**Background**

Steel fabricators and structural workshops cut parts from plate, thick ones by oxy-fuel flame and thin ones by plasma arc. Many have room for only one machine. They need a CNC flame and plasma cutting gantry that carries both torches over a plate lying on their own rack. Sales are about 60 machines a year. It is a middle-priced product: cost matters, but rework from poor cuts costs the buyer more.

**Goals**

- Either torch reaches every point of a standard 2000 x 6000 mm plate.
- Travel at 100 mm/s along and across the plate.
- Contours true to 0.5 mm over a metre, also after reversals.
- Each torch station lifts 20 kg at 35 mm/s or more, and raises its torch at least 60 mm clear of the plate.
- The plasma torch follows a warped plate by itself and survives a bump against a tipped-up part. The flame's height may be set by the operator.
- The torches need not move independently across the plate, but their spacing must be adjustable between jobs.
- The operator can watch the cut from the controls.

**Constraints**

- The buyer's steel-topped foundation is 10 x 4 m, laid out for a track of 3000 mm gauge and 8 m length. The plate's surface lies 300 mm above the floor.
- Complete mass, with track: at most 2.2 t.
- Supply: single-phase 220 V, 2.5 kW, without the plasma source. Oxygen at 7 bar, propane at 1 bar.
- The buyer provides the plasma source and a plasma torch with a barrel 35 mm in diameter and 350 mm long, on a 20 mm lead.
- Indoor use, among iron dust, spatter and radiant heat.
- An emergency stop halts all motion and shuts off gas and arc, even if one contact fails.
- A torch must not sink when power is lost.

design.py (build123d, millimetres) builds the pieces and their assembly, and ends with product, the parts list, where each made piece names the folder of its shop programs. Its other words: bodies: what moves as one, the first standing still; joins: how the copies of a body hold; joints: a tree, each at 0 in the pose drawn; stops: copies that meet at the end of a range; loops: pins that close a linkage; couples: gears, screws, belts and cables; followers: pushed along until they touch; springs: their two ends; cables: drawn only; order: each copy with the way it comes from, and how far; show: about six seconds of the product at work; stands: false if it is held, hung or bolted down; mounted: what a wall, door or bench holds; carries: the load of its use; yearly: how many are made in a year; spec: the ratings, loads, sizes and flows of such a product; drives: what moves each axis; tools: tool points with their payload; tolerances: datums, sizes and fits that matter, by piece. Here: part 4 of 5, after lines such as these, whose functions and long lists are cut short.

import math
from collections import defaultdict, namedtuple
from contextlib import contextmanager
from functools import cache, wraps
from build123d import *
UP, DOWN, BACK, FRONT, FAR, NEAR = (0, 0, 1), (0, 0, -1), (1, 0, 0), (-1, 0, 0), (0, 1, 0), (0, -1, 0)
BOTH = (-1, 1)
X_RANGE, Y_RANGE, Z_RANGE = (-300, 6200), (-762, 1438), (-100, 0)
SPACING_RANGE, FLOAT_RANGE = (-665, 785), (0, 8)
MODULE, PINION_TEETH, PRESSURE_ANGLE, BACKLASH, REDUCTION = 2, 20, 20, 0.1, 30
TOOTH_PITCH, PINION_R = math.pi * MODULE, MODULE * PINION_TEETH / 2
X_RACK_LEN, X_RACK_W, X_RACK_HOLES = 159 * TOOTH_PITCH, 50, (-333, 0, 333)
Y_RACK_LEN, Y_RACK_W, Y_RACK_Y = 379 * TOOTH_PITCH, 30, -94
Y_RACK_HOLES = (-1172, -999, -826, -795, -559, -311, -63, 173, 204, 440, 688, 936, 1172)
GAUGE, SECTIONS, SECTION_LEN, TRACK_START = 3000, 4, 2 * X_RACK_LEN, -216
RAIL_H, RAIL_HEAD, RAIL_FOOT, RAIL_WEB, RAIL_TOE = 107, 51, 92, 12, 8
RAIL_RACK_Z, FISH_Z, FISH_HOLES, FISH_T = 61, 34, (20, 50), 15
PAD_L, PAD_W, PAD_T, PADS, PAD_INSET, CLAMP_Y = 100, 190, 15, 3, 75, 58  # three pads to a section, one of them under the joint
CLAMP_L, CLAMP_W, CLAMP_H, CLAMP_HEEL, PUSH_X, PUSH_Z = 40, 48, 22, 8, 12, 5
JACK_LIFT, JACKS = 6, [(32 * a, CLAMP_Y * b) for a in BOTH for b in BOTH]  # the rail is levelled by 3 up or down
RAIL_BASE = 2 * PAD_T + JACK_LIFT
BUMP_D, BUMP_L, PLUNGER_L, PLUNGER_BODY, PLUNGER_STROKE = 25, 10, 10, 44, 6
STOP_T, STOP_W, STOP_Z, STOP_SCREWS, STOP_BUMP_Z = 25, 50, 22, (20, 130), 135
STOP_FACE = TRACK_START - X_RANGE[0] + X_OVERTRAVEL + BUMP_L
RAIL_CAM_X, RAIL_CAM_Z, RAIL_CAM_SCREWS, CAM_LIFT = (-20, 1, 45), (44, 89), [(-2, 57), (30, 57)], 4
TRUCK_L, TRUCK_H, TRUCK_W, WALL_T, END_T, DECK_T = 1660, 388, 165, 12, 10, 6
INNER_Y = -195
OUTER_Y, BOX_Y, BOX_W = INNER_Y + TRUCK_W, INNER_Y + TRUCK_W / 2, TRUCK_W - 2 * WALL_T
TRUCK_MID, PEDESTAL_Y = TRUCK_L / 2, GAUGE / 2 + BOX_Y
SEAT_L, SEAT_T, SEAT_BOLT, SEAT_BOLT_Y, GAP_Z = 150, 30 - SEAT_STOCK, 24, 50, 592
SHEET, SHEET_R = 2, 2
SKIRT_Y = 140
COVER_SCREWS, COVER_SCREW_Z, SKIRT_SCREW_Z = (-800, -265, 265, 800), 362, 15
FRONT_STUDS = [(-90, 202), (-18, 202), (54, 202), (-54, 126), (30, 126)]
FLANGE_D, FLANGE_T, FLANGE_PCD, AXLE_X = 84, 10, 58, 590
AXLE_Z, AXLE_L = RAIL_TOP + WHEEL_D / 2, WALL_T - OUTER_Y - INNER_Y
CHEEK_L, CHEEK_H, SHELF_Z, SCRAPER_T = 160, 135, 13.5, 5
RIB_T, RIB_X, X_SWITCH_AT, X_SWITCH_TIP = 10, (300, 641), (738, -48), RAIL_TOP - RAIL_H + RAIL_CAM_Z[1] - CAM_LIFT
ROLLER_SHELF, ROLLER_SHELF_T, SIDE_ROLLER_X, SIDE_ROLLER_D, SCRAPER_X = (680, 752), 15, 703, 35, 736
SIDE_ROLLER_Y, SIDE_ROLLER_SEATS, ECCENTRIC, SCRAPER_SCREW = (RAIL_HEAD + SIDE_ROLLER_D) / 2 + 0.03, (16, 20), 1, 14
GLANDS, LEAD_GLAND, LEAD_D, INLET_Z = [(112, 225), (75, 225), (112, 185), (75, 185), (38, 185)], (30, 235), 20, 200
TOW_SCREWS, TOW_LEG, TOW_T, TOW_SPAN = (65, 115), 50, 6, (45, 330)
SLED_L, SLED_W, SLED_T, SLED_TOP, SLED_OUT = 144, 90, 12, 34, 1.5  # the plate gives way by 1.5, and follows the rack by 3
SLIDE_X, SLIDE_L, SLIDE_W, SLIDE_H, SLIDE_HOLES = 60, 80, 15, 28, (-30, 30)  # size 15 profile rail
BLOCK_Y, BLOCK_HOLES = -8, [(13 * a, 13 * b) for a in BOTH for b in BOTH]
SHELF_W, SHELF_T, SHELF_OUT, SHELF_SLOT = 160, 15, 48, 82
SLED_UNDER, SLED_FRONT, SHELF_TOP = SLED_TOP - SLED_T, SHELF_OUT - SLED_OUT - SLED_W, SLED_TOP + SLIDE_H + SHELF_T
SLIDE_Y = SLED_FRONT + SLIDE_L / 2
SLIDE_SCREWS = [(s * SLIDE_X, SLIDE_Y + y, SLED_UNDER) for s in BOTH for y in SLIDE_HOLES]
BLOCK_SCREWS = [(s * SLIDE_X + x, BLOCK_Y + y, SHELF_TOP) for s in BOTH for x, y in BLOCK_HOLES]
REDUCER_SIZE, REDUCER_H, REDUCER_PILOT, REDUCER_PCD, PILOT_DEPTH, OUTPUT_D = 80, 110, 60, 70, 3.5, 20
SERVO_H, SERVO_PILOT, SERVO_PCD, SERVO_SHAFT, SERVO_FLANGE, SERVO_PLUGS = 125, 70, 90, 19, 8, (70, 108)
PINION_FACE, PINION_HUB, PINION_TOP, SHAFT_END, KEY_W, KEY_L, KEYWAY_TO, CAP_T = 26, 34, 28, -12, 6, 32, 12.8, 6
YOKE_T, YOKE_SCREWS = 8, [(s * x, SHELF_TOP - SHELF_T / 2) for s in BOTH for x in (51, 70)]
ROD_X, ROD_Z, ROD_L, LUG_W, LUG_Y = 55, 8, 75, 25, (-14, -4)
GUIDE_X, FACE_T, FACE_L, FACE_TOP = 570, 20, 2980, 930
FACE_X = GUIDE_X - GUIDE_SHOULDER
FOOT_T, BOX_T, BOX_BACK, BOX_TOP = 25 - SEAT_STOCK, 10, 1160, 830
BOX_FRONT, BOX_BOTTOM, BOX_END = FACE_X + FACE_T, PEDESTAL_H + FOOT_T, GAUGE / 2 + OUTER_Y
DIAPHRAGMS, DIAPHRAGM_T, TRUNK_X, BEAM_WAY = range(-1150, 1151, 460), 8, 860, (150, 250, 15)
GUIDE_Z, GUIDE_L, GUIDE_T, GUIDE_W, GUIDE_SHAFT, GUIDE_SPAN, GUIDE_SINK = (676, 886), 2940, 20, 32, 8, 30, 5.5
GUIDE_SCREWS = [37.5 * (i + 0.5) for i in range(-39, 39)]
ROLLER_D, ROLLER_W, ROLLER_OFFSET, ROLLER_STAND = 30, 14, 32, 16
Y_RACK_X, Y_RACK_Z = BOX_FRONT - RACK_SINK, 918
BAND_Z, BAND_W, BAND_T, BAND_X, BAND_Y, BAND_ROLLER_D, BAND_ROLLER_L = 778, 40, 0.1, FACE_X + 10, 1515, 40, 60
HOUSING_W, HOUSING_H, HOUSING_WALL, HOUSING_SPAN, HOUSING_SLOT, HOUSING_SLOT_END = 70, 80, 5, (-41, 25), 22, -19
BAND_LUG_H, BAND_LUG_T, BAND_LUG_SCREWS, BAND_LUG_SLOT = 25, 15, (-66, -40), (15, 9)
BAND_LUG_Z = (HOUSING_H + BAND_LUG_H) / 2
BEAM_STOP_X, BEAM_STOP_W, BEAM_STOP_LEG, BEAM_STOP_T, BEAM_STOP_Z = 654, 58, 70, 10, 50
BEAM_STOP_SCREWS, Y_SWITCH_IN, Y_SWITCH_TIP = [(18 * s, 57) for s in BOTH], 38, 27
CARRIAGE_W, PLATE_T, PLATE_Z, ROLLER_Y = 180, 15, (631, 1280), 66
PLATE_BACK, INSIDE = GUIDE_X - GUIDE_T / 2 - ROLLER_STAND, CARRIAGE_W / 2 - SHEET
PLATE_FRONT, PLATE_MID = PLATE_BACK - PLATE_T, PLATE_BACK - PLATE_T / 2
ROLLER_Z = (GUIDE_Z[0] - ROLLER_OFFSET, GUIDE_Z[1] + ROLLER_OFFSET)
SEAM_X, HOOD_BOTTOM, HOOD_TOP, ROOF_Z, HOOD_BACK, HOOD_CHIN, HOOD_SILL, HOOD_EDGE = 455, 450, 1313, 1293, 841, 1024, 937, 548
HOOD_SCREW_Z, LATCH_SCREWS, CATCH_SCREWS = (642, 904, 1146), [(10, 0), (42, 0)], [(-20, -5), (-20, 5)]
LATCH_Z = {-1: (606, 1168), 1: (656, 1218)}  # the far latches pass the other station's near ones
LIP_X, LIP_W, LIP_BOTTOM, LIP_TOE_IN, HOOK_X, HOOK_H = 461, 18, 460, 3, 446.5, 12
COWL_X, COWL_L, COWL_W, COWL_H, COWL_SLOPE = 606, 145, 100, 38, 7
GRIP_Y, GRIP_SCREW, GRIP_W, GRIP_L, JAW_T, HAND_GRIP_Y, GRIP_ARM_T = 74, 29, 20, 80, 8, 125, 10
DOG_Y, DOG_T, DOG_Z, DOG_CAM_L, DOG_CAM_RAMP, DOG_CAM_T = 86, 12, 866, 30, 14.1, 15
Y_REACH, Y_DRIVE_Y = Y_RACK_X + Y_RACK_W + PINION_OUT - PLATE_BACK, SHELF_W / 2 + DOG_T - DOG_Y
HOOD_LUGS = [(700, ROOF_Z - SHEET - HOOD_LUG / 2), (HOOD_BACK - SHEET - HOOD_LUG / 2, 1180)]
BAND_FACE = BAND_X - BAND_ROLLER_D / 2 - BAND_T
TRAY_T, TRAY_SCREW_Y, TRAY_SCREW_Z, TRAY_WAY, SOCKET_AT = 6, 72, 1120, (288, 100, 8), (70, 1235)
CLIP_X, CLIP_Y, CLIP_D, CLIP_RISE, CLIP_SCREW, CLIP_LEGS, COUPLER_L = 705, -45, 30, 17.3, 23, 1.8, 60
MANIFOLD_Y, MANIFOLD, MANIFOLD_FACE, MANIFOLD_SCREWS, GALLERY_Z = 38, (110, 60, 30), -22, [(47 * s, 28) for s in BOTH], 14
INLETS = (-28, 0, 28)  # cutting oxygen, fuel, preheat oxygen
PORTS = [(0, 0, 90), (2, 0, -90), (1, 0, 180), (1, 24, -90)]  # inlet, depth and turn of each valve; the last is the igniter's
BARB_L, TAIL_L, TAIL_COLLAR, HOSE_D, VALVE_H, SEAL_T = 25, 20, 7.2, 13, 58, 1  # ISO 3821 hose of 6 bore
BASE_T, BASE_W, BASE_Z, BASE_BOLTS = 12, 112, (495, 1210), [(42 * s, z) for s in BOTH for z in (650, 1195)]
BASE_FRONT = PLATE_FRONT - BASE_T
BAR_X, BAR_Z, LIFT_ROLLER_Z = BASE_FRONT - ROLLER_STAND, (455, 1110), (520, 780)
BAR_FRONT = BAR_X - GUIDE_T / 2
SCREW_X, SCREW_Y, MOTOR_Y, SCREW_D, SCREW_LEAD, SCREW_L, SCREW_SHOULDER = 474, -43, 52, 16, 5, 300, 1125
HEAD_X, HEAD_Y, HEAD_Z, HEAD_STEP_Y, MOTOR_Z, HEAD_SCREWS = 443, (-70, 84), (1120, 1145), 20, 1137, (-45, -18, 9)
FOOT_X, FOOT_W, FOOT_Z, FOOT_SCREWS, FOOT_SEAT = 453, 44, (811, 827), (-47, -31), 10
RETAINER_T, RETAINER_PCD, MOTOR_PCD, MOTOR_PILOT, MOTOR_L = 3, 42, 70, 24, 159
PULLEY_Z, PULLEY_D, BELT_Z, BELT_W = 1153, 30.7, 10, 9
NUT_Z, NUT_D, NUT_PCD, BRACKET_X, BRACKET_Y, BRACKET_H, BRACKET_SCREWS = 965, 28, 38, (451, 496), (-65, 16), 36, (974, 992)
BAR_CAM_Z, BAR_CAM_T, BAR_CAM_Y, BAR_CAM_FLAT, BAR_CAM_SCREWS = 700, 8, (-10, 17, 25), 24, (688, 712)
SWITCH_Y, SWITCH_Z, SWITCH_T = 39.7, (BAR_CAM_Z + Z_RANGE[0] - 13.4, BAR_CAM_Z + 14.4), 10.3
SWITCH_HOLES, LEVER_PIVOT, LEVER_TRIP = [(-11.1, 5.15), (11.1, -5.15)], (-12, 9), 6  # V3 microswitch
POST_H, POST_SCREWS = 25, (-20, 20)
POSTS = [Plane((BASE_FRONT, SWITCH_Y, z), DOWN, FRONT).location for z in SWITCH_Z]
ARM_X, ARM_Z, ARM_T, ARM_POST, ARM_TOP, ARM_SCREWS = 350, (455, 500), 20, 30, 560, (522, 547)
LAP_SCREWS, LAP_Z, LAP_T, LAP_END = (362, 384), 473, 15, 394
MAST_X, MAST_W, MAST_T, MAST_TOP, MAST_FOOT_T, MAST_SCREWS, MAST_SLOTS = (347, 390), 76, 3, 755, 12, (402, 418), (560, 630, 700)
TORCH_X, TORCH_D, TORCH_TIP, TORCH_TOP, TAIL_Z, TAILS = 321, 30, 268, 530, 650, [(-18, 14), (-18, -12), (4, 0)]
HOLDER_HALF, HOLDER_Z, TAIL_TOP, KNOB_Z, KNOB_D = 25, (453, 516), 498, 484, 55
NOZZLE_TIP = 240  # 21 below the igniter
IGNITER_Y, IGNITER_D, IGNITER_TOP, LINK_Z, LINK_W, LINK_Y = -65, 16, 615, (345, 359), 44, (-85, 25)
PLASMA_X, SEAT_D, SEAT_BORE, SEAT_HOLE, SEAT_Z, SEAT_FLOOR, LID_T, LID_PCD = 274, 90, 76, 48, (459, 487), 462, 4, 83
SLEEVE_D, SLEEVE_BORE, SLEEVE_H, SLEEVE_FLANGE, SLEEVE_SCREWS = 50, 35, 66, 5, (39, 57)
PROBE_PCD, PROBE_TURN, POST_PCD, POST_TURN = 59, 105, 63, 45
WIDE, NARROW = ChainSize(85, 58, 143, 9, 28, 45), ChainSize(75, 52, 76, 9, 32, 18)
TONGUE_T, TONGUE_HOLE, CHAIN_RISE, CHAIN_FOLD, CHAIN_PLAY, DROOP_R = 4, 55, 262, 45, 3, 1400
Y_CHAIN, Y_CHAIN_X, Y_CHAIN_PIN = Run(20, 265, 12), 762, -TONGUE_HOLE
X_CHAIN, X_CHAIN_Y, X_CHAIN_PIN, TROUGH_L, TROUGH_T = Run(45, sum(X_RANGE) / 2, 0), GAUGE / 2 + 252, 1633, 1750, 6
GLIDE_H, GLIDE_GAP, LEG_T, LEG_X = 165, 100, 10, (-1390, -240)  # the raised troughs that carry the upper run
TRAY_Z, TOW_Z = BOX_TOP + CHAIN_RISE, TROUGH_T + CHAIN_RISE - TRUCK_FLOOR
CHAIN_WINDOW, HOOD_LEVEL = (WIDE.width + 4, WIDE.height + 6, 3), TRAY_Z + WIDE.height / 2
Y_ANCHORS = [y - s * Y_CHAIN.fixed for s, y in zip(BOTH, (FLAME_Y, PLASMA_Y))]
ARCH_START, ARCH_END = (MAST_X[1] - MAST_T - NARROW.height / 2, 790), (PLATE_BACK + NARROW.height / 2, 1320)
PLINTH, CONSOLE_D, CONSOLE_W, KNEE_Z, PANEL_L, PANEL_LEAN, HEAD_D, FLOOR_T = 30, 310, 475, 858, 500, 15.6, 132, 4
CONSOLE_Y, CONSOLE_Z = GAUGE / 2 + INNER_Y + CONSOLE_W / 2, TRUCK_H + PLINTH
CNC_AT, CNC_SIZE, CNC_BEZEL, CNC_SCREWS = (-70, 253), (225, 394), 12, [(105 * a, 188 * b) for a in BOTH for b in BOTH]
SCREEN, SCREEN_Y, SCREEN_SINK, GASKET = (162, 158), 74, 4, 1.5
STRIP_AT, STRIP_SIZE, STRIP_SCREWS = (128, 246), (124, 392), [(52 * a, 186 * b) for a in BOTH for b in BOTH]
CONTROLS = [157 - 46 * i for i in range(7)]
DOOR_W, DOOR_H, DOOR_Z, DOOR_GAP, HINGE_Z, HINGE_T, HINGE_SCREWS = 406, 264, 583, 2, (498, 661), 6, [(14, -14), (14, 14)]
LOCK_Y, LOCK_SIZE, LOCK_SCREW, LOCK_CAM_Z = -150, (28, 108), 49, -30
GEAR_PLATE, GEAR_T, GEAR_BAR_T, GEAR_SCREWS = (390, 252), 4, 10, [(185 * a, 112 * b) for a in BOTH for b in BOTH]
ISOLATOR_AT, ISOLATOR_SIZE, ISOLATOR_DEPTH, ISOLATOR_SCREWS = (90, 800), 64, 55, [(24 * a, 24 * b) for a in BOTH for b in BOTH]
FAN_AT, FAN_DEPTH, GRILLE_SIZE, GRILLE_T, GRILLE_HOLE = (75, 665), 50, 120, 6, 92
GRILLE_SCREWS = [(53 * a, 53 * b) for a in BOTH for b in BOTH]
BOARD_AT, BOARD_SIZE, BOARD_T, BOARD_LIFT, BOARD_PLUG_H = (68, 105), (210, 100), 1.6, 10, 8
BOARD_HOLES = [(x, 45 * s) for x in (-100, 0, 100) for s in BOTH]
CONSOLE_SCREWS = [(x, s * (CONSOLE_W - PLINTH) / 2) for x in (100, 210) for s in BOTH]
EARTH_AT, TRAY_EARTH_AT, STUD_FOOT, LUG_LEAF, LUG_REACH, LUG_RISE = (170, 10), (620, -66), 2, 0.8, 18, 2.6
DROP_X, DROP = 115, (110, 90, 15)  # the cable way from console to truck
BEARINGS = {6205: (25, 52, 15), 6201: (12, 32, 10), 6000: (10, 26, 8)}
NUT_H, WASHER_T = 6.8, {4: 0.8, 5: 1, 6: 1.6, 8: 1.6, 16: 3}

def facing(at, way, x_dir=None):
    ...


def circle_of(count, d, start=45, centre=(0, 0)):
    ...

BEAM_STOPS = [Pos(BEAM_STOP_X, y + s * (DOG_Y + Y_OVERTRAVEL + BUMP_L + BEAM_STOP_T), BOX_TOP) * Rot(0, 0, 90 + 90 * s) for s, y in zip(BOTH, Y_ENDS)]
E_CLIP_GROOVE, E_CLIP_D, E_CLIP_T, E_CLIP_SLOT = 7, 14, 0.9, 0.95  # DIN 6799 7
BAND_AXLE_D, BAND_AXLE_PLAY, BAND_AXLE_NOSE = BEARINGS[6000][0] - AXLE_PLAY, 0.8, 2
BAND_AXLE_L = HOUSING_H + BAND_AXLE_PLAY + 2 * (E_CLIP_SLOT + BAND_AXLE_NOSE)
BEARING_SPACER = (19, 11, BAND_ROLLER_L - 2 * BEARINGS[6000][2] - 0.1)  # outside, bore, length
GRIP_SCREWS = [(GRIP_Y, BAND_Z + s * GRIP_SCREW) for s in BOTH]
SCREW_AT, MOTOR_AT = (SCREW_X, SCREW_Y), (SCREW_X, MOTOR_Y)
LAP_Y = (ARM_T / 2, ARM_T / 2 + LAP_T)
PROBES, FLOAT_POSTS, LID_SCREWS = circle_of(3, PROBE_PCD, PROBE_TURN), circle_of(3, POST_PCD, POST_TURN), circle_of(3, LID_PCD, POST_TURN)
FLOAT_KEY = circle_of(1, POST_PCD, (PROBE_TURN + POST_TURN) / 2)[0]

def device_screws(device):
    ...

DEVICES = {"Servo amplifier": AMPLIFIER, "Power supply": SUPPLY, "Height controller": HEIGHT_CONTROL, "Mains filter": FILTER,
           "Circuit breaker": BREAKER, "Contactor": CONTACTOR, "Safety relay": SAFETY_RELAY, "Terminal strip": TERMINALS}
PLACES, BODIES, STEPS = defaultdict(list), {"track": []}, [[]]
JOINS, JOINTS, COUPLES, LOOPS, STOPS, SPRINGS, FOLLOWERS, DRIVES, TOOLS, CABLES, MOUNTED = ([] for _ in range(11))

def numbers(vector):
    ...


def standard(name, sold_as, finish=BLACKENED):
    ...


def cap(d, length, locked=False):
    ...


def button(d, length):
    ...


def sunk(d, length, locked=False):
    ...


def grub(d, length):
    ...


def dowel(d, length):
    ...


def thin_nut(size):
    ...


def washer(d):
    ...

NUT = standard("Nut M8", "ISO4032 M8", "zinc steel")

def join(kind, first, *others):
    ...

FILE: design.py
class Site:
    """A frame on one body. What is put there joins that body and takes the next step of the order."""

    def __init__(self, body, frame):
        self.body, self.frame = body, frame

    def at(self, place):
        return Site(self.body, self.frame * place)

    def point(self, p=(0, 0, 0)):
        return numbers((self.frame * Pos(*p)).position)

    def way(self, v):
        return numbers((self.frame * Pos(*v)).position - self.frame.position)

    def path(self, *points):
        return [[self.body, self.point(p)] for p in points]

    def joint(self, name, kind="hinge", axis=UP, at=(0, 0, 0), **more):
        JOINTS.append({"name": name, "type": kind, "on": self.body, "moves": name, "at": self.point(at), "axis": self.way(axis), **more})
        return Site(name, self.frame)

    def add(self, name, place=Location()):
        PLACES[name].append(self.frame * place)
        copy = f"{name}-{len(PLACES[name])}"
        BODIES.setdefault(self.body, []).append(copy)
        return copy

    def step(self, copies, come=UP, travel=60):
        STEPS[-1].append({"put": list(copies), "from": self.way(come), "travel": travel})
        return copies

    def put_all(self, name, places, come=UP, travel=60):
        return self.step([self.add(name, place) for place in places], come, travel)

    def put(self, name, place=Location(), come=UP, travel=60):
        return self.put_all(name, [place], come, travel)[0]

    def fit(self, name, points, come=UP, travel=60):
        """Screws, nuts and the like, each with its axis along the way it comes from."""
        return self.put_all(name, [facing(p, come) for p in points], come, travel)

    def fit_on_washers(self, d, length, points, come=UP):
        self.fit(washer(d), points, come)
        self.fit(cap(d, length), [Vector(p) + Vector(come) * WASHER_T[d] for p in points], come)

    def clinch(self, sheet, d, points, come):
        join("press", sheet, *self.fit(standard(f"Clinch nut M{d}", f"CLINCH M{d}", "zinc steel"), points, come, 10))

    def by_way_of(self, *moves):
        """Gives the last step its way out, in several straight moves."""
        STEPS[-1][-1] = {"put": STEPS[-1][-1]["put"], "path": [self.way(move) for move in moves]}

    @contextmanager
    def group(self, name, come=UP, travel=200):
        STEPS.append([])
        yield
        steps = STEPS.pop()
        STEPS[-1].append({"group": name, "steps": steps})
        self.step([f"@{name}"], come, travel)


def fit_bearing(number, outer_site, inner_site, z, come=UP):
    rings = [site.add(standard(f"Bearing {number} {side}", f"BEARING {number}", "bright steel"), Pos(0, 0, z))
             for site, side in ((outer_site, "outer"), (inner_site, "inner"))]
    return outer_site.step(rings, come)


def has_switch(side, end):
    """The far truck has a limit switch at each end. The near one has one at the front, so that each X drive homes on its own and squares the gantry."""
    return side > 0 or end * side < 0


def lay_track(side):
    """One rail line with its pads, fishplates and racks; gives the racks."""
    line = FLOOR.at(Pos(TRACK_START + SECTIONS * SECTION_LEN / 2, side * GAUGE / 2, RAIL_BASE) * Rot(0, 0, 90 - 90 * side))
    middles = [side * (i - (SECTIONS - 1) / 2) * SECTION_LEN for i in range(SECTIONS)]
    last = SECTIONS * SECTION_LEN / 2 - PAD_INSET
    pads = [-last, *[(i / PADS - SECTIONS / 2) * SECTION_LEN for i in range(1, PADS * SECTIONS)], last]
    MOUNTED.extend(line.put_all("Rail pad", [Pos(x, 0, -PAD_T - JACK_LIFT) for x in pads]))
    for i, x in enumerate(pads, 1):
        with line.group(f"{'far' if side > 0 else 'near'} levelling plate {i}"):
            line.put("Levelling plate", Pos(x, 0, 0))
            line.fit(grub(12, 25), [(x + u, v, 25 - PAD_T - JACK_LIFT) for u, v in JACKS])
    line.put_all("Rail", [Pos(m, 0, 0) for m in middles])
    seams = [(a + b) / 2 for a, b in zip(middles, middles[1:])]
    line.put_all("Fishplate", [Pos(x, -RAIL_WEB / 2, FISH_Z) for x in seams], NEAR)
    line.fit(cap(8, 25), [(m + s * x, RAIL_WEB / 2, FISH_Z) for m in seams for s in BOTH for x in FISH_HOLES], FAR)
    line.put_all("Rail clamp", [Pos(x, s * CLAMP_Y, 0) * Rot(0, 0, 90 - 90 * s) for x in pads for s in BOTH], UP, 120)
    line.fit(cap(12, 55), [(x, s * CLAMP_Y, CLAMP_H) for x in pads for s in BOTH], UP, 120)
    for s in BOTH:
        line.fit(grub(5, 40), [(x + s * PUSH_X, s * (RAIL_FOOT / 2 + 40), PUSH_Z) for x in pads], (0, s, 0))
    centres = [m + side * s * X_RACK_LEN / 2 for m in middles for s in BOTH]
    racks = line.put_all("X rack", [Pos(x, RAIL_WEB / 2, RAIL_RACK_Z) for x in centres], FAR)
    line.fit(cap(8, 25), [(m + x, -RAIL_WEB / 2, RAIL_RACK_Z) for m in centres for x in X_RACK_HOLES], NEAR)
    for s in BOTH:
        end = line.at(Pos(s * SECTIONS * SECTION_LEN / 2, -(RAIL_WEB + STOP_T) / 2, 0))
        end.put("Rail stop", Rot(0, 0, 90 - 90 * s), (s, 0, 0), 200)
        end.fit(cap(8, 25), [(-s * x, STOP_T / 2 + RAIL_WEB, FISH_Z) for x in STOP_SCREWS], FAR)
        end.fit("Bump stop", [(s * STOP_FACE, 0, STOP_BUMP_Z)], (-s, 0, 0))
        if has_switch(side, s):
            end.put("Rail cam", Pos(0, -STOP_T, 0) * Rot(0, 0, 90 - 90 * s), NEAR)
            end.fit(cap(8, 35), [(s * x, -1.5 * STOP_T, z) for x, z in RAIL_CAM_SCREWS], NEAR)
    return racks


def weld_truck(truck, side):
    """The truck's box of plate; gives its two beam seats."""
    box = GANTRY.at(Pos(0, side * PEDESTAL_Y, 0))
    inner = box.put("Inner wall", Pos(0, -side * (BOX_W + WALL_T) / 2, 0))
    ribs = truck.put_all("Truck rib", [Pos(s * x, 0, 0) for s in BOTH for x in RIB_X], FAR)
    outer = box.put("Outer wall", Pos(0, side * (BOX_W + WALL_T) / 2, 0), (0, side, 0))
    decks = [box.put("Console deck" if side > 0 else "Front deck", travel=250), box.put("Rear deck", travel=250)]
    seats = box.put_all("Beam seat", SEAT_PLACES)
    shelves = truck.put_all("Roller shelf", [Location(), Pos(0, 0, 2 * SHELF_Z + ROLLER_SHELF_T) * Rot(0, 180, 0)], DOWN)
    join("weld", inner, *ribs, *decks, *seats)
    join("weld", outer, *ribs, *decks, *seats, *shelves, truck.put("Drive shelf", X_DRIVE, FAR))
    for s in BOTH:
        webs = truck.put_all("Cheek web", [Pos(s * AXLE_X + a * (CHEEK_L - RIB_T) / 2, 0, 0) for a in BOTH], FAR)
        join("weld", outer, *webs)
        join("weld", truck.put("Wheel cheek", Pos(s * AXLE_X, -OUTER_Y, 0), FAR), *webs)
        end = truck.put("Truck end" if side < 0 else "Stud end" if s < 0 else "Inlet end", Pos(s * (TRUCK_L - END_T) / 2, 0, 0), (s, 0, 0))
        lug = truck.put("Cover lug", Pos(s * COVER_SCREWS[-1], SKIRT_Y - SHEET, SKIRT_SCREW_Z), FAR)
        join("weld", end, inner, outer, lug, decks[s * side > 0])
    if side > 0:
        plinth = CONSOLE.at(Pos(CONSOLE_D / 2, 0, TRUCK_H + PLINTH / 2))
        rails = plinth.put_all("Plinth rail", [Rot(0, 0, turn) * Pos(0, (CONSOLE_D - PLINTH) / 2, 0) for turn in (90, 270)])
        for tube in plinth.put_all("Plinth end", [Rot(0, 0, turn) * Pos(0, (CONSOLE_W - PLINTH) / 2, 0) for turn in (0, 180)]):
            join("weld", tube, *rails)
        join("weld", decks[0], *rails)
        fit_earth_stud(truck.at(TRUCK_EARTH), outer)
    return seats


def fit_wheel(truck, x, name):
    hub = truck.at(facing((x, 0, AXLE_Z), FAR, BACK))
    turning, width = hub.joint(name), BEARINGS[6205][2]
    with truck.group(name, DOWN):
        wheel = turning.put("Wheel")
        for z in (-width, 0):
            join("press", wheel, fit_bearing(6205, turning, hub, z)[0])
        join("snap", turning.put("Wheel circlip", Pos(0, 0, width)), wheel)
        for s in BOTH:
            hub.fit("Wheel spacer", [(0, 0, s * width)], (0, 0, s))
    flange = truck.at(facing((x, INNER_Y, AXLE_Z), NEAR, BACK))
    flange.put("Axle", Rot(180, 0, 0), UP, AXLE_L + 10)
    flange.put("Axle flange")
    flange.fit(sunk(6, 20), [(u, v, FLANGE_T) for u, v in [(0, 0), *circle_of(3, FLANGE_PCD, 90)]])


def fit_roller(site, name, parts, eccentric, grip, d, nut):
    """A stud roller through a plate, with its washer and nut behind."""
    centre = Pos(ECCENTRIC * eccentric, 0, 0)
    site.step([site.add(parts[eccentric]), site.at(centre).joint(name).add(parts[2])])
    stud_end = site.at(centre) if parts is SIDE_ROLLER_PARTS else site
    stud_end.fit(washer(d), [(0, 0, -grip)], DOWN, 22)
    stud_end.fit(nut, [(0, 0, -grip - WASHER_T[d])], DOWN, 22)


def build_truck(side, name):
    truck = GANTRY.at(Pos(TRUCK_MID, side * GAUGE / 2, 0) * Rot(0, 0, 90 - 90 * side))
    with truck.group(f"{name} truck"):
        seats = weld_truck(truck, side)
        for s in BOTH:
            end = "rear" if s * side > 0 else "front"
            fit_wheel(truck, s * AXLE_X, f"{name} {end} wheel")
            if has_switch(side, s):
                switch = truck.at(facing((s * X_SWITCH_AT[0], X_SWITCH_AT[1], X_SWITCH_TIP), DOWN))
                switch.step([switch.add("Limit switch"), switch.add("Switch plunger")])
                switch.fit(thin_nut("M12x1"), [(0, 0, X_SWITCH_TIP - SHELF_Z - ROLLER_SHELF_T)], DOWN, 36)
            if side > 0:  # the far rail guides the gantry
                for a, which in zip(BOTH, ("inner", "outer")):
                    fit_roller(truck.at(facing((s * SIDE_ROLLER_X, a * SIDE_ROLLER_Y, SHELF_Z), DOWN, BACK)), f"{end} {which} side roller",
                               SIDE_ROLLER_PARTS, a > 0, ROLLER_SHELF_T, 16, thin_nut("M16x1.5"))
        truck.put_all("Rail scraper", [Pos(s * SCRAPER_X, 0, SHELF_Z) for s in BOTH], DOWN)
        truck.fit(cap(5, 20), [(a * SCRAPER_X, b * SCRAPER_SCREW, SHELF_Z + ROLLER_SHELF_T) for a in BOTH for b in BOTH])
        if side > 0:
            truck.fit(grub(8, 25), [(END_T - TRUCK_MID - 25, y, z) for y, z in FRONT_STUDS], FRONT)
            truck.fit(thin_nut("M8"), [(-TRUCK_MID, y, z) for y, z in FRONT_STUDS], FRONT)
            truck.fit("Inlet gland", [(TRUCK_MID, y, z) for y, z in GLANDS], BACK)
            truck.fit("Lead gland", [(TRUCK_MID, *LEAD_GLAND)], BACK)
            truck.put("Tow bracket", facing((TRUCK_MID, 0, TOW_Z), BACK, DOWN), BACK)
            truck.fit(cap(8, 16), [(TRUCK_MID + TOW_T, y, TOW_Z - 30) for y in TOW_SCREWS], BACK)
    return truck, seats


def build_beam(seats):
    """The box beam with its guides and rack, dowelled to the pedestals; gives the rack."""
    with GANTRY.group("beam"):
        bottom, face = GANTRY.put("Beam bottom"), GANTRY.put("Beam face", come=FRONT)
        back = GANTRY.put("Beam back")
        diaphragms = GANTRY.put_all("Beam diaphragm", [Pos(0, y, 0) for y in DIAPHRAGMS], UP, 320)
        top = GANTRY.put("Beam top", travel=120)
        ends = [GANTRY.put("Beam end", Pos(0, s * (BOX_END - BOX_T / 2), 0), (0, s, 0)) for s in BOTH]
        feet = GANTRY.put_all("Beam foot", FOOT_PLACES, DOWN)
        join("weld", bottom, face, back, *diaphragms, *ends, *feet)
        join("weld", face, top, *diaphragms, *ends)
        join("weld", back, top, *diaphragms, *ends)
        join("weld", top, *ends)
        GANTRY.put_all("Beam guide", [Pos(GUIDE_X - GUIDE_T / 2, 0, z) * Rot(90, 0, 0) for z in GUIDE_Z], FRONT)
        GANTRY.fit(cap(5, 25), [(GUIDE_X - GUIDE_T + GUIDE_SINK, y, z) for z in GUIDE_Z for y in GUIDE_SCREWS], FRONT)
        y_rack = GANTRY.put("Y rack", Pos(Y_RACK_X, Y_RACK_Y, Y_RACK_Z) * Rot(0, 0, -90), BACK)
        GANTRY.fit(sunk(6, 25), [(FACE_X, Y_RACK_Y + y, Y_RACK_Z) for y in Y_RACK_HOLES], FRONT)
        join("snap", GANTRY.put("Beam grommet", Pos(Y_CHAIN_X, sum(Y_ANCHORS) / 2, BOX_TOP), travel=20), top)
    for pin, seat in zip(GANTRY.put_all(dowel(8, 40), [place * Pos(SEAT_BOLT, 0, -18) for place in FOOT_PLACES]), seats):
        join("press", pin, seat)  # m6 in H7 is a driving fit, and the blind hole keeps the dowel
    return y_rack


def y_drive(side):
    return Pos(PLATE_BACK + Y_REACH, -side * Y_DRIVE_Y, Y_RACK_Z) * Rot(0, 0, -90)


def roll_on(carriage, name, side):
    with carriage.group(f"{name} carriage", (0, side, 0), 1300):
        plate, shelf = carriage.put("Carriage plate"), carriage.put("Carriage shelf", y_drive(side), BACK)
        dog = carriage.put("Carriage dog", Pos(0, side * (DOG_Y - DOG_T / 2), 0), BACK)
        join("weld", dog, shelf, plate, carriage.put("Dog cam", Pos(BEAM_STOP_X, side * DOG_Y, DOG_Z) * Rot(0, 0, 90 - 90 * side), DOWN))
        join("weld", shelf, plate)
        for z, level in zip(ROLLER_Z, ("lower", "upper")):
            for s, which in zip(BOTH, ("near", "far")):
                fit_roller(carriage.at(facing((PLATE_BACK, s * ROLLER_Y, z), BACK, FAR)), f"{name} {level} {which} roller",
                           TRACK_ROLLER_PARTS, level == "lower", PLATE_T, 8, NUT)


def finish_beam():
    """Foot bolts, and the stops at the ends of the guides."""
    GANTRY.fit_on_washers(16, 45, [(place * Pos(SEAT_BOLT, s * SEAT_BOLT_Y, FOOT_T)).position for place in FOOT_PLACES for s in BOTH])
    for s, stop in zip(BOTH, map(GANTRY.at, BEAM_STOPS)):
        stop.put("Beam stop")
        stop.fit(cap(8, 20), [(x, y, BEAM_STOP_T) for x, y in BEAM_STOP_SCREWS])
        switch = stop.at(Pos(0, Y_SWITCH_IN, Y_SWITCH_TIP))
        moving = switch.joint("far Y switch", "slide", DOWN, range=(0, PLUNGER_STROKE)) if s > 0 else switch
        _, plunger = switch.step([switch.add("Limit switch"), moving.add("Switch plunger")])
        stop.fit(thin_nut("M12x1"), [(0, Y_SWITCH_IN, BEAM_STOP_T)])
        stop.fit("Bump stop", [(0, BEAM_STOP_T, BEAM_STOP_Z)], FAR)
    FOLLOWERS.append({"joint": moving.body, "between": [plunger, "Dog cam-2"], "toward": -1})


def clip_band_axle(end, axle, z):
    clip = standard("E-clip 7", f"DIN6799 {E_CLIP_GROOVE}", "bright steel")
    join("snap", end.put(clip, Pos(0, 0, z) * Rot(0, 0, -90), FAR, 30), axle)


def fit_band_roller(side, name):
    end = GANTRY.at(Pos(BAND_X, side * BAND_Y, BAND_Z) * Rot(90 - 90 * side, 0, 0))
    turning, half = end.joint(name), BAND_ROLLER_L / 2
    with end.group(f"{name} bracket", FAR):
        housing = end.put("Band housing")
        join("weld", housing, *[end.put("Band lug", Pos(0, 0, s * BAND_LUG_Z), (0, 0, s)) for s in BOTH])
        with end.group(name, FAR):
            roller = turning.put("Band roller", Pos(0, 0, -half))
            join("press", roller, fit_bearing(6000, turning, end, -half, DOWN)[0])
            end.put("Bearing spacer", Pos(0, 0, -BEARING_SPACER[2] / 2))
            join("press", roller, fit_bearing(6000, turning, end, half - BEARINGS[6000][2])[0])
        end.put_all("Roller spacer", [facing((0, 0, s * half), (0, 0, s)) for s in BOTH], FAR)
        groove = (HOUSING_H + BAND_AXLE_PLAY) / 2
        with end.group(f"{name} axle", UP, 120):
            axle = end.put("Band axle", Pos(0, 0, -BAND_AXLE_L / 2))
            clip_band_axle(end, axle, groove)
        clip_band_axle(end, axle, -groove - E_CLIP_T)
    seat = FACE_X - BAND_X - BAND_LUG_T
    end.fit_on_washers(8, 30, [(seat, y, s * BAND_LUG_Z) for s in BOTH for y in BAND_LUG_SCREWS], FRONT)
    end.fit(grub(8, 25), [(0, FACE_L / 2 - BAND_Y + 25, s * BAND_LUG_Z) for s in BOTH], FAR)  # jack screws tension the band
    return roller


def clamp_band(carriage):
    carriage.put("Band anvil", Pos(0, GRIP_Y, BAND_Z), FAR)
    jaw = carriage.put("Band clamp", Pos(BAND_FACE + BAND_T, GRIP_Y, BAND_Z), FAR)
    carriage.fit_on_washers(6, 40, [(PLATE_FRONT, y, z) for y, z in GRIP_SCREWS], FRONT)
    return jaw


def fit_clamp_arm(carriage):
    carriage.put("Clamp packer", Pos(0, GRIP_Y, BAND_Z), FAR)
    carriage.put("Clamp arm", Pos(BAND_FACE, 0, BAND_Z), FAR)
    carriage.fit(cap(6, 30), [(PLATE_FRONT, y, z) for y, z in GRIP_SCREWS], FRONT)


def clamp_band_by_hand(carriage):
    carriage.put("Band clamp", Pos(BAND_FACE + BAND_T, HAND_GRIP_Y, BAND_Z), FAR)
    for name, lift in ((washer(6), 0), ("Clamp knob", WASHER_T[6])):
        carriage.fit(name, [(BAND_FACE - GRIP_ARM_T - lift, HAND_GRIP_Y, z) for _, z in GRIP_SCREWS], FRONT)


def fit_drive(site, name, axis, way, rack_copy, plugs, spring):
    """Servo, reducer and pinion on a sprung plate; gives the servo's site."""
    rack_name, _, number = rack_copy.rpartition("-")
    tooth = (site.frame.inverse() * PLACES[rack_name][int(number) - 1]).position.X % TOOTH_PITCH
    output = site.at(Rot(0, 0, math.degrees(tooth / PINION_R))).joint(f"{name} pinion")
    rotor, motor = site.joint(f"{name} rotor"), site.at(Pos(0, 0, SLED_TOP + REDUCER_H) * Rot(0, 0, plugs))
    with site.group(f"{name} drive", FAR):
        join("weld", site.put("Drive plate"), *site.put_all("Spring lug", [Pos(s * ROD_X, 0, ROD_Z) for s in BOTH], DOWN))
        for s in BOTH:
            site.step([site.add(part, Pos(s * SLIDE_X, y, SLED_TOP)) for part, y in (("Mesh rail", SLIDE_Y), ("Mesh carriage", BLOCK_Y))])
        site.fit(sunk(5, 18, locked=True), SLIDE_SCREWS, DOWN)
        _, fast, slow = site.step([site.add("Reducer", Pos(0, 0, SLED_TOP)), rotor.add("Reducer input", Pos(0, 0, SLED_TOP)), output.add("Reducer output")])
        site.fit(sunk(6, 20, locked=True), [(x, y, SLED_UNDER) for x, y in circle_of(4, REDUCER_PCD)], DOWN)
        output.put("Pinion key", come=BACK)
        output.by_way_of((5, 0, 0), (0, 0, -60))
        pinion = output.put("Pinion", come=DOWN)
        output.put("Pinion cap", Pos(0, 0, -PINION_FACE / 2), DOWN)
        output.fit(sunk(6, 20, locked=True), [(0, 0, -PINION_FACE / 2 - CAP_T)], DOWN)
        site.fit(standard("Spring rod with thread lock", f"ROD M12x{ROD_L}", "zinc steel"), [(s * ROD_X, LUG_Y[0] + ROD_L, ROD_Z) for s in BOTH], FAR)
    site.fit_on_washers(4, 20, BLOCK_SCREWS)
    site.fit(spring, [(s * ROD_X, LUG_Y[1], ROD_Z) for s in BOTH], FAR, 100)
    with site.group(f"{name} yoke", FAR, 100):
        join("weld", site.put("Spring yoke"), site.put("Pinion guard", come=NEAR))
    site.fit(cap(6, 30), [(x, SHELF_OUT + YOKE_T, z) for x, z in YOKE_SCREWS], FAR)
    servo = site.step([motor.add("Servo motor"), rotor.add("Servo rotor", Pos(0, 0, SLED_TOP + REDUCER_H))])
    motor.fit(cap(5, 20), [(x, y, SERVO_FLANGE) for x, y in circle_of(4, SERVO_PCD)], UP, 150)
    turn = -math.degrees(1 / PINION_R) * Vector(way).dot(Vector(site.way(BACK)))
    COUPLES.append({"follows": output.body, "drive": axis, "ratio": turn, "between": [pinion, rack_copy]})
    COUPLES.append({"follows": rotor.body, "drive": output.body, "ratio": REDUCTION, "between": [fast, slow], "unit": True})
    # 2.4 N m x 30 x 0.9 on a radius of 20; the amplifier limits the peak to the reducer's 70 N m
    DRIVES.append({"joint": axis, "by": servo, "rated": 3240, "peak": 3500, "speed": 100, "brake": False})
    return motor


def build_lifter(carriage, name):
    """Gear motor, belt, ball screw and sliding bar on their base; gives the slide's site."""
    slide = carriage.joint(f"{name} Z", "slide", UP, (BAR_X, 0, sum(LIFT_ROLLER_Z) / 2), range=Z_RANGE)
    post, seat = carriage.at(Pos(*SCREW_AT, 0)), carriage.at(Pos(*MOTOR_AT, 0))
    spindle, shaft, top = post.joint(f"{name} screw"), seat.joint(f"{name} motor"), HEAD_Z[1]
    with carriage.group(f"{name} lifter", FRONT):
        carriage.put("Lifter base")
        for z, level in zip(LIFT_ROLLER_Z, ("lower", "upper")):
            for s, which in zip(BOTH, ("near", "far")):
                fit_roller(carriage.at(facing((BASE_FRONT, s * ROLLER_OFFSET, z), FRONT, UP)), f"{name} {level} {which} bar roller",
                           TRACK_ROLLER_PARTS, s > 0, BASE_T, 8, NUT)
        slide.put("Sliding bar", Pos(BAR_X, 0, sum(BAR_Z) / 2), DOWN, 660)
        bar_cam = slide.put("Bar cam", Pos(BAR_FRONT - BAR_CAM_T / 2, 0, BAR_CAM_Z), FRONT)
        slide.fit(cap(6, 25), [(BAR_FRONT - BAR_CAM_T, 0, z) for z in BAR_CAM_SCREWS], FRONT)
        for mount, level, pressed in zip(map(carriage.at, POSTS), ("lower", "upper"), (0, LEVER_TRIP)):
            mount.put("Switch post")
            mount.fit(button(5, 35), [(x, 0, POST_H) for x in POST_SCREWS])
            pivot = mount.at(Pos(*LEVER_PIVOT, POST_H)).joint(f"{name} {level} switch", axis=DOWN, range=(-pressed, 2 * LEVER_TRIP - pressed))
            _, lever = mount.step([mount.add("Lifter switch", Pos(0, 0, POST_H)), pivot.add("Switch lever", Rot(0, 0, -pressed))])
            FOLLOWERS.append({"joint": pivot.body, "between": [lever, bar_cam], "toward": -1})
            mount.fit(cap(3, 16), [(x, y, POST_H + SWITCH_T) for x, y in SWITCH_HOLES])
        with carriage.group(f"{name} spindle", FRONT):
            screw, nut = post.step([spindle.add("Ball screw", Pos(0, 0, SCREW_SHOULDER)), slide.add("Ball nut", Pos(*SCREW_AT, NUT_Z))])
            slide.put("Nut bracket", travel=220)
            slide.fit(cap(5, 20), [(x, y, NUT_Z - 10) for x, y in circle_of(4, NUT_PCD, centre=SCREW_AT)], DOWN, 170)
            join("press", screw, fit_bearing(6000, post, spindle, SCREW_SHOULDER - SCREW_L - BEARINGS[6000][2], DOWN)[1])
            carriage.put("Lifter foot", come=DOWN)
        carriage.fit(sunk(6, 25), [(PLATE_FRONT, y, sum(FOOT_Z) / 2) for y in FOOT_SCREWS], BACK)
        slide.fit(cap(6, 55, locked=True), [(BRACKET_X[0], 0, z) for z in BRACKET_SCREWS], FRONT, 80)
        with carriage.group(f"{name} lifter head", UP, 220):
            carriage.put("Lifter head")
            motor = seat.step([seat.add("Lifter motor", Pos(0, 0, MOTOR_Z)), shaft.add("Lifter motor shaft", Pos(0, 0, MOTOR_Z))], DOWN)
            seat.fit_on_washers(5, 20, [(x, y, top) for x, y in circle_of(4, MOTOR_PCD)])
        carriage.fit(sunk(6, 25), [(PLATE_FRONT, y, sum(HEAD_Z) / 2) for y in HEAD_SCREWS], BACK)
        for z in (SCREW_SHOULDER, SCREW_SHOULDER + BEARINGS[6201][2]):
            join("press", screw, fit_bearing(6201, post, spindle, z)[1])
        post.put("Bearing retainer", Pos(0, 0, top))
        post.fit(button(4, 10), [(x, y, top + RETAINER_T) for x, y in circle_of(4, RETAINER_PCD)])
        spindle.put(standard("Spindle nut with thread lock", "ISO4035 M12x1", "zinc steel"), Pos(0, 0, top))
        with carriage.group(f"{name} belt stage", UP, 60):
            pulleys = [site.put("Lifter pulley", Pos(0, 0, PULLEY_Z)) for site in (shaft, spindle)]
            belt = carriage.add("Lifter belt", Pos(SCREW_X, (SCREW_Y + MOTOR_Y) / 2, PULLEY_Z + BELT_Z))
            STEPS[-1].append({"put": [belt], "in_place": "wound"})  # the endless belt is laid round the loose pulleys
        for site in (shaft, spindle):
            site.fit(grub(4, 8), [(-12.5, 0, PULLEY_Z + 4)], FRONT)
    carriage.fit(cap(8, 25), [(BASE_FRONT, y, z) for y, z in BASE_BOLTS], FRONT, 110)
    carriage.fit("Lifter socket", [(PLATE_BACK, *SOCKET_AT)], BACK, 30)
    COUPLES.append({"follows": spindle.body, "drive": slide.body, "ratio": -360 / SCREW_LEAD, "between": [screw, nut], "unit": True})
    COUPLES.append({"follows": shaft.body, "drive": spindle.body, "between": pulleys, "belt": belt})
    # 0.46 N m at 500 rpm on a lead of 5. The full load turns the screw back with 0.2 N m, and the brake holds 0.9 N m there.
    DRIVES.append({"joint": slide.body, "by": motor, "rated": 500, "peak": 1000, "speed": 41.7, "brake": True})
    return slide


def fit_earth_stud(site, plate):
    join("weld", plate, site.put("Earth stud", travel=20))
    for i, name in enumerate(("Earth lock washer", "Earth lug", standard("Earth nut", "ISO4032 M6", "zinc steel"))):
        site.put(name, Pos(0, 0, STUD_FOOT + i * LUG_LEAF), travel=20)


def fit_tray(carriage, name):
    with carriage.group(f"{name} tray", BACK):
        fit_earth_stud(carriage.at(TRAY_EARTH), carriage.put("Service tray"))
        if carriage is PLASMA:  # the lead of the buyer's torch comes down the arch and plugs in here
            COUPLER.step([COUPLER.add("Cable clip"), COUPLER.add("Cable clip liner")])
            join("clamp", "Cable clip liner-1", COUPLER.put("Torch coupler", come=FAR))
            COUPLER.fit(button(5, 8), [(-CLIP_SCREW, 0, CLIP_LEGS)])
    carriage.fit_on_washers(6, 25, [(PLATE_BACK + TRAY_T, s * TRAY_SCREW_Y, TRAY_SCREW_Z) for s in BOTH], BACK)


def crimp_hose(site, fitting, tip):
    join("crimp", site.put("Crimp ferrule", Pos(0, 0, tip - TAIL_L), travel=25), fitting)


def fit_manifold():
    with GAS.group("gas manifold"):
        GAS.put("Gas manifold")
        for port, (name, tip) in zip(GAS_INLETS + GAS_OUTLETS, [BARB] * len(INLETS) + [VALVE] * len(PORTS)):
            port.put("Sealing ring", Pos(0, 0, -SEAL_T))
            crimp_hose(port, port.put(name), tip)
    GAS.fit(button(5, 35), [(x, y, MANIFOLD[2]) for x, y in MANIFOLD_SCREWS], UP, 100)


def fit_arm(slide, name, holder):
    slide.put("Torch arm", come=FRONT)
    slide.fit(cap(6, 45), [(BAR_FRONT - ARM_POST, 0, z) for z in ARM_SCREWS], FRONT)
    with slide.group(f"{name} mast", FRONT):
        foot, mast = slide.put("Mast foot"), slide.put("Mast")
        join("weld", foot, mast)
        slide.clinch(mast, 5, [(MAST_X[1], s * NARROW.screw, ARCH_START[1] - TONGUE_HOLE) for s in BOTH], BACK)
    slide.fit(cap(6, 25), [(x, 0, ARM_Z[1] + MAST_FOOT_T) for x in MAST_SCREWS])
    copy = slide.put(holder, come=FAR)
    slide.fit(cap(8, 30), [(x, LAP_Y[1], LAP_Z) for x in LAP_SCREWS], FAR)
    return copy

def fit_flame_torch(slide):
    fit_arm(slide, "flame", "Torch holder")
    torch = slide.at(Pos(TORCH_X, 0, 0))
    valves = [facing((-30, 0, 587), FRONT), facing((-12, 23, 583), FAR), facing((-12, -23, 583), NEAR)]
    parts = torch.step([*map(torch.add, ("Flame torch", "Cutting nozzle", "Torch head")), *[torch.add("Torch valve", place) for place in valves],
                        *[torch.add("Flashback arrestor", Pos(x, y, 0)) for x, y in TAILS]], UP, 500)
    for arrestor, (x, y) in zip(parts[-len(TAILS):], TAILS):
        crimp_hose(torch.at(Pos(x, y, 0)), arrestor, TAIL_Z)
    torch.put("Torch knob", facing((-TORCH_D / 2, 0, KNOB_Z), BACK), FRONT)
    igniter = torch.at(Pos(0, IGNITER_Y, 0))
    with torch.group("igniter", DOWN, 360):
        torch.put("Igniter link")
        crimp_hose(igniter, igniter.put("Igniter"), IGNITER_TOP)
        igniter.fit(grub(6, 12), [(IGNITER_D / 2 + 12, 0, sum(LINK_Z) / 2)], BACK)
        igniter.put("Igniter nozzle", come=DOWN)
    torch.fit(grub(6, 8), [(TORCH_D / 2 + 8, 0, sum(LINK_Z) / 2)], BACK)
    TOOLS.append({"on": parts[0], "at": torch.point((0, 0, NOZZLE_TIP)), "payload_kg": 20})


def fit_plasma_holder(slide):
    cup = fit_arm(slide, "plasma", "Plasma seat")
    seat, top = slide.at(Pos(PLASMA_X, 0, 0)), SEAT_Z[1]
    floating = seat.joint("plasma float", "slide", UP, (0, 0, SEAT_FLOOR), range=FLOAT_RANGE)
    flange = SEAT_FLOOR + SLEEVE_FLANGE
    with floating.group("plasma sleeve"):
        sleeve = floating.put("Plasma sleeve", Pos(0, 0, SEAT_FLOOR))
        for i in range(len(PROBES)):
            probe = floating.at(Rot(0, 0, PROBE_TURN + 360 * i / len(PROBES)) * Pos(PROBE_PCD / 2, 0, 0))
            probe.put(thin_nut("M8x1"), Pos(0, 0, flange) * Rot(0, 0, 30), BACK, 30)
            probe.put("Proximity switch", Pos(0, 0, SEAT_FLOOR), travel=80)
    for spring, at in zip(seat.fit("Float spring", [(*at, flange) for at in FLOAT_POSTS], UP, 80), FLOAT_POSTS):
        SPRINGS.append({"copy": spring, "from": floating.path((*at, flange))[0], "to": seat.path((*at, top))[0]})
    seat.put("Plasma lid", Pos(0, 0, top))
    seat.fit(button(3, 10), [(*at, top + LID_T) for at in LID_SCREWS])
    stop_screws = seat.fit(button(6, 16), [(*at, top + LID_T) for at in FLOAT_POSTS])
    seat.fit(grub(4, 30), [(*FLOAT_KEY, SEAT_FLOOR + 30)])  # keeps the sleeve from turning
    floating.fit(grub(6, 8), [(0, SLEEVE_BORE / 2 + 8, SEAT_FLOOR + z) for z in SLEEVE_SCREWS], FAR)
    STOPS.extend({"joint": floating.body, "at": at, "between": [sleeve, other]} for at, other in zip(FLOAT_RANGE, (cup, stop_screws[0])))
    TOOLS.append({"on": sleeve, "at": seat.point((0, 0, SEAT_FLOOR)), "payload_kg": 20})
    return floating


def latch_sites(carriage, side):
    return [carriage.at(facing((SEAM_X, side * CARRIAGE_W / 2, z), (0, side, 0), BACK)) for z in LATCH_Z[side]]


def clinch_for_latches(carriage, side, sheet, screws):
    for site in latch_sites(carriage, side):
        site.clinch(sheet, 3, [(x, y, -SHEET) for x, y in screws], DOWN)


def fit_lip(carriage, side, sheet):
    """The lip is welded on along its rear edge, and toes in toward the cover."""
    place = Pos(LIP_X, side * INSIDE, 0) * Rot(0, 0, side * LIP_TOE_IN) * Pos(0, -side * SHEET / 2, 0)
    join("weld", sheet, carriage.put("Hood lip", place, FRONT))


def fit_hood(carriage, name, inward):
    """Roof and near side are one weldment; the side toward the other station is the inward one."""
    with carriage.group(f"{name} hood", UP, 950):
        roof, wall = carriage.put("Hood roof"), carriage.put("Hood side", Pos(0, -INSIDE - SHEET / 2, 0), NEAR)
        join("weld", roof, wall, *carriage.put_all("Hood lug", [Pos(x, INSIDE, z) for x, z in HOOD_LUGS], FAR))
        if inward < 0:
            join("weld", roof, carriage.put("Hood cowl", Pos(COWL_X, 0, ROOF_Z) * Rot(0, -COWL_SLOPE, 0) * Pos(0, 0, COWL_H)))
        clinch_for_latches(carriage, -1, wall, LATCH_SCREWS)
        fit_lip(carriage, -1, wall)
    with carriage.group(f"{name} hood panel", FAR):
        panel = carriage.put("Hood panel", Pos(0, INSIDE + SHEET / 2, 0))
        clinch_for_latches(carriage, 1, panel, LATCH_SCREWS)
        fit_lip(carriage, 1, panel)
    for s in BOTH:
        screws = [(x, s * CARRIAGE_W / 2, z) for x, z in [(PLATE_MID, z) for z in HOOD_SCREW_Z] + HOOD_LUGS * (s > 0)]
        if s == inward == 1:  # keeps the carriages apart
            carriage.fit("Rubber buffer", [screws.pop(1)], FAR)
        carriage.fit(button(6, 10), screws, (0, s, 0))
    window = carriage.at(facing((Y_CHAIN_X, inward * CARRIAGE_W / 2, HOOD_LEVEL), (0, inward, 0), BACK))
    join("snap", window.put("Hood grommet"), wall if inward < 0 else panel)


def fit_cover(carriage, name, side):
    """It hangs on the hood's lips. It lifts clear of the mast, and then goes out sideways under the arch of the chain."""
    with carriage.group(f"{name} cover"):
        front = carriage.put("Cover front")
        facets = [carriage.put("Near facet", come=NEAR), carriage.put("Far facet", come=FAR)]
        walls = [carriage.put(wall, Pos(0, s * (INSIDE + SHEET / 2), 0), (0, s, 0)) for s, wall in zip(BOTH, ("Cover side", "Far cover side"))]
        join("weld", carriage.put("Cover cap"), front, *facets, *walls, carriage.put("Cover hook", Pos(HOOK_X, 0, HOOD_TOP - SHEET), BACK))
        for s, strip, wall in zip(BOTH, facets, walls):
            join("weld", strip, front, wall)
            clinch_for_latches(carriage, s, wall, CATCH_SCREWS)
            for site in latch_sites(carriage, s):
                site.put("Latch catch")
                site.fit(button(3, 5), [(x, y, 1.5) for x, y in CATCH_SCREWS])
    carriage.by_way_of((0, 0, 265), (-13, 0, 0), (0, side * 250, 0))
    for site in latch_sites(carriage, -1) + latch_sites(carriage, 1):
        site.put("Toggle latch")
        site.fit(button(3, 5), [(x, y, 1.5) for x, y in LATCH_SCREWS])


def fit_truck_cover(truck):
    truck.put("Truck cover", come=FAR, travel=200)
    if truck is FAR_TRUCK:  # it slides forward past the chain
        truck.by_way_of((0, 10, 0), (-450, 0, 0), (0, 200, 0))
    truck.fit(cap(6, 12), [*[(x, OUTER_Y + SHEET, COVER_SCREW_Z) for x in COVER_SCREWS],
                           *[(s * COVER_SCREWS[-1], SKIRT_Y, SKIRT_SCREW_Z) for s in BOTH]], FAR, 14)


def through_door(site, name, points=((0, 0, 0),)):
    way_out = [[0, 0, 80], [0, CONSOLE_Y - site.point()[1], 0], [-CONSOLE_D, 0, 0]]
    STEPS[-1].append({"put": [site.add(name, Pos(*p)) for p in points], "path": way_out})


def build_console():
    with CONSOLE.group("console"):
        floor = CONSOLE.put("Console floor", Pos(0, 0, CONSOLE_Z))
        fit_earth_stud(CONSOLE.at(CONSOLE_EARTH), floor)
        with CONSOLE.group("console back", BACK, 60):
            back = CONSOLE.put("Console back")
            OUTLET.clinch(back, 4, [(x, y, -SHEET) for x, y in GRILLE_SCREWS], DOWN)
        join("weld", back, *GEAR.put_all("Mounting bar", [Pos(x, 0, 0) for x, y in GEAR_SCREWS if y > 0]))
        with CONSOLE.group("console front", UP, 60):
            front = CONSOLE.put("Console front")
            for site, screws in ((CNC_SITE, CNC_SCREWS), (STRIP, STRIP_SCREWS)):
                site.clinch(front, 4, [(x, y, -SHEET) for x, y in screws], DOWN)
            CONSOLE.clinch(front, 4, [(SHEET, DOOR_W / 2 + y, z + dz) for z in HINGE_Z for y, dz in HINGE_SCREWS], BACK)
        join("weld", front, floor, back, CONSOLE.put("Door stop", Pos(0, 0, DOOR_Z + DOOR_H / 2 + 7), BACK))
        join("weld", back, floor)
        join("weld", CONSOLE.put("Console side", Pos(0, (SHEET - CONSOLE_W) / 2, 0), NEAR), front, back, floor)
        with CONSOLE.group("far console side", FAR, 60):
            far_side = CONSOLE.put("Far console side", Pos(0, (CONSOLE_W - SHEET) / 2, 0))
            FAN.clinch(far_side, 4, [(x, y, -SHEET) for x, y in GRILLE_SCREWS], DOWN)
        join("weld", far_side, front, back, floor)
        join("snap", CONSOLE.put("Console grommet", Pos(DROP_X, PEDESTAL_Y - CONSOLE_Y, CONSOLE_Z + FLOOR_T), travel=20), floor)
    for x, y in CONSOLE_SCREWS:
        through_door(CONSOLE.at(Pos(x, y, CONSOLE_Z + FLOOR_T)), cap(6, 12))
    ISOLATOR.put("Main switch", Pos(0, 0, -SHEET))
    CONSOLE.by_way_of((0, -100, 0), (0, 0, DOOR_Z - ISOLATOR_AT[1]), (-CONSOLE_D, 0, 0))
    ISOLATOR.put("Main switch handle")
    ISOLATOR.fit(button(4, 16), [(x, y, GRILLE_T) for x, y in ISOLATOR_SCREWS])
    through_door(BOARD, "Board standoff", [(x, y, -BOARD_LIFT) for x, y in BOARD_HOLES])
    through_door(BOARD, "Relay board")
    through_door(BOARD, button(3, 8), [(x, y, BOARD_T) for x, y in BOARD_HOLES])
    with GEAR.group("switchgear", UP, 330):
        GEAR.put("Mounting plate")
        for name, device in DEVICES.items():
            GEAR.put_all(name, [Pos(x, y, GEAR_T) for x, y in device.places], UP, 180)
            GEAR.fit(button(4, 6), [(x, y, GEAR_T + SHEET) for x, y in device_screws(device)], UP, 180)
    GEAR.fit(cap(6, 12), [(x, y, GEAR_T) for x, y in GEAR_SCREWS], UP, 330)
    for site, name in ((FAN, "Filter fan"), (OUTLET, "Exhaust filter")):
        site.put(name)
        site.fit(button(4, 10), [(x, y, GRILLE_T) for x, y in GRILLE_SCREWS])
    keys = [CNC_SITE.add("CNC keys", Pos(0, y, CNC_BEZEL)) for y in (-15, -35, -82, -102, -122, -142, -162)]
    screen = [CNC_SITE.add(name, Pos(0, SCREEN_Y, CNC_BEZEL - SCREEN_SINK)) for name in ("Screen gasket", "CNC screen")]
    CNC_SITE.step([CNC_SITE.add("CNC unit"), *screen, *keys], UP, 80)
    CNC_SITE.fit(button(4, 6), [(x, y, SHEET) for x, y in CNC_SCREWS])
    with STRIP.group("switch strip"):
        STRIP.put("Switch strip")
        for name, y in zip(("Emergency stop", "Start button"), CONTROLS):
            STRIP.put(name, Pos(0, y, SHEET))
            STRIP.put("Button nut", Pos(0, y, 0), DOWN)
        STRIP.put_all("Toggle switch", [Pos(0, y, 0) for y in CONTROLS[2:]], DOWN)
        STRIP.fit(thin_nut("M12x1"), [(0, y, SHEET) for y in CONTROLS[2:]])
    STRIP.fit(button(4, 6), [(x, y, SHEET) for x, y in STRIP_SCREWS])


def hang_door():
    door = CONSOLE.joint("door", axis=DOWN, at=(-HINGE_T, DOOR_W / 2, DOOR_Z), range=(0, 180), after={"lock": 90})
    lock = door.at(facing((0, LOCK_Y, DOOR_Z), FRONT, NEAR))
    cam = lock.at(Pos(0, LOCK_CAM_Z, 0)).joint("lock", axis=DOWN, range=(0, 90), holds_by=["Door lock-1", "Lock barrel-1"])
    hinges = [facing((-HINGE_T, DOOR_W / 2, z), FRONT, NEAR) for z in HINGE_Z]
    with door.group("door", FRONT):
        leaf = door.put("Console door")
        fit_earth_stud(door.at(DOOR_EARTH), leaf)
        lock.clinch(leaf, 3, [(0, s * LOCK_SCREW, -SHEET) for s in BOTH], DOWN)
        door.clinch(leaf, 4, [(SHEET, DOOR_W / 2 - y, z + dz) for z in HINGE_Z for y, dz in HINGE_SCREWS], BACK)
        lock.step([lock.add("Door lock"), cam.add("Lock barrel")])
        lock.fit(button(3, 8), [(0, s * LOCK_SCREW, 3) for s in BOTH])
        cam.put("Lock cam", come=DOWN)
        cam.fit(button(4, 6), [(0, 0, -17.1)], DOWN)
        for place in hinges:
            door.step([CONSOLE.add("Frame hinge", place), door.add("Door hinge", place)], FRONT)
            door.at(place).fit(button(4, 8), [(x, y, -3) for x, y in HINGE_SCREWS])
    hooked = {"at": CONSOLE.point((SHEET, -DOOR_W / 2, DOOR_Z)), "axis": UP, "angle": 20}  # the shop hangs it with the lock open
    STEPS[-1][-1] = {"put": ["@door"], "turn": hooked, "path": [[-7, 20, 0], [-100, 0, 0]]}
    for place in hinges:
        CONSOLE.at(place).fit(button(4, 8), [(-x, y, -3) for x, y in HINGE_SCREWS])
    return door


def lay_troughs():
    """Two troughs on the floor take the X chain's lower run; past the anchor, two on legs take the upper run as it sags."""
    anchor = FLOOR.at(Pos(X_CHAIN_PIN + X_CHAIN.fixed + TONGUE_HOLE, X_CHAIN_Y, 0))
    MOUNTED.extend(anchor.put_all("Chain trough", [Pos(-i * TROUGH_L, 0, 0) for i in range(2)]))
    for i in (1, 2):
        glide = anchor.at(Pos(GLIDE_GAP + i * TROUGH_L, 0, GLIDE_H))
        legs = glide.put_all("Trough leg", [Pos(x, 0, 0) for x in LEG_X])
        MOUNTED.extend(legs)
        join("weld", glide.put("Chain trough"), *legs)


def chain_pins(run, travel=0.0):
    """The pins of a wide chain, from its moving end round the loop to its anchor."""
    droop = math.radians(run.droop)
    r = (CHAIN_RISE - DROOP_R * (1 - math.cos(droop))) / (1 + math.cos(droop))

    def on_track(s):
        sag, bend = min(max(s / DROOP_R, 0), droop), min(max((s - DROOP_R * droop) / r, 0), math.pi - droop)
        return Vector(loop + abs(s - sag * DROOP_R - bend * r) - (DROOP_R - r) * math.sin(sag) - r * math.sin(sag + bend), 0,
                      CHAIN_RISE - DROOP_R + (DROOP_R - r) * math.cos(sag) + r * math.cos(sag + bend))

    loop = (travel + run.fixed + math.pi * r - run.links * WIDE.pitch) / 2 + DROOP_R * droop
    for _ in range(4):
        along = loop - travel
        pins = [on_track(along)]
        for _ in range(run.links):
            for _ in range(5):
                along += WIDE.pitch - (on_track(along) - pins[-1]).length
            pins.append(on_track(along))
        loop += (run.fixed - pins[-1].X) / 2
    return pins


@cache
def chain_folds(run, travel=0.0):
    """How far each link is turned against the next one."""
    pins = chain_pins(run, travel)
    ways = [b - a for a, b in zip(pins, pins[1:])] + [Vector(BACK)]
    return [a.get_angle(b) for a, b in zip(ways, ways[1:])]


def link_place(a, b, across):
    return Plane(a, b - a, (b - a).cross(Vector(across))).location


def fix_chain_end(site, name, size):
    site.put(name)
    for part, lift in ((washer(5), 0), (button(5, 10), WASHER_T[5])):
        site.fit(part, [((1 if "anchor" in name else -1) * TONGUE_HOLE, s * size.screw, TONGUE_T + lift - size.height / 2) for s in BOTH])


def snap_together(links):
    STEPS[-1].extend({"put": [link], "in_place": "threaded"} for link in links)  # their cheeks spring over each other's pins


def lay_wide_chain(name, run, bed, mover):
    """Links between the two end brackets, each on its own hinge; gives their sites from the anchor on."""
    pins, folds, parent, links, copies = chain_pins(run), chain_folds(run), bed, [], []
    for i in reversed(range(run.links)):
        parent = parent.joint(f"{name} {i + 1}", axis=FAR, at=pins[i + 1], limp=True,
                              range=(round(-CHAIN_PLAY * (parent is not bed) - folds[i], 1), round(CHAIN_FOLD - folds[i], 1)))
        links.append(parent.at(link_place(pins[i], pins[i + 1], NEAR)))
        copies.append(links[-1].add("Wide chain link"))
    snap_together(copies)
    LOOPS.append({"between": [parent.body, mover.body], "at": bed.point(pins[0]), "axis": bed.way(FAR)})
    return links


def climb(start, slopes):
    pins = [Vector(start[0], 0, start[1])]
    for slope in slopes:
        pins.append(pins[-1] + Vector(math.cos(math.radians(slope)), 0, math.sin(math.radians(slope))) * NARROW.pitch)
    return pins
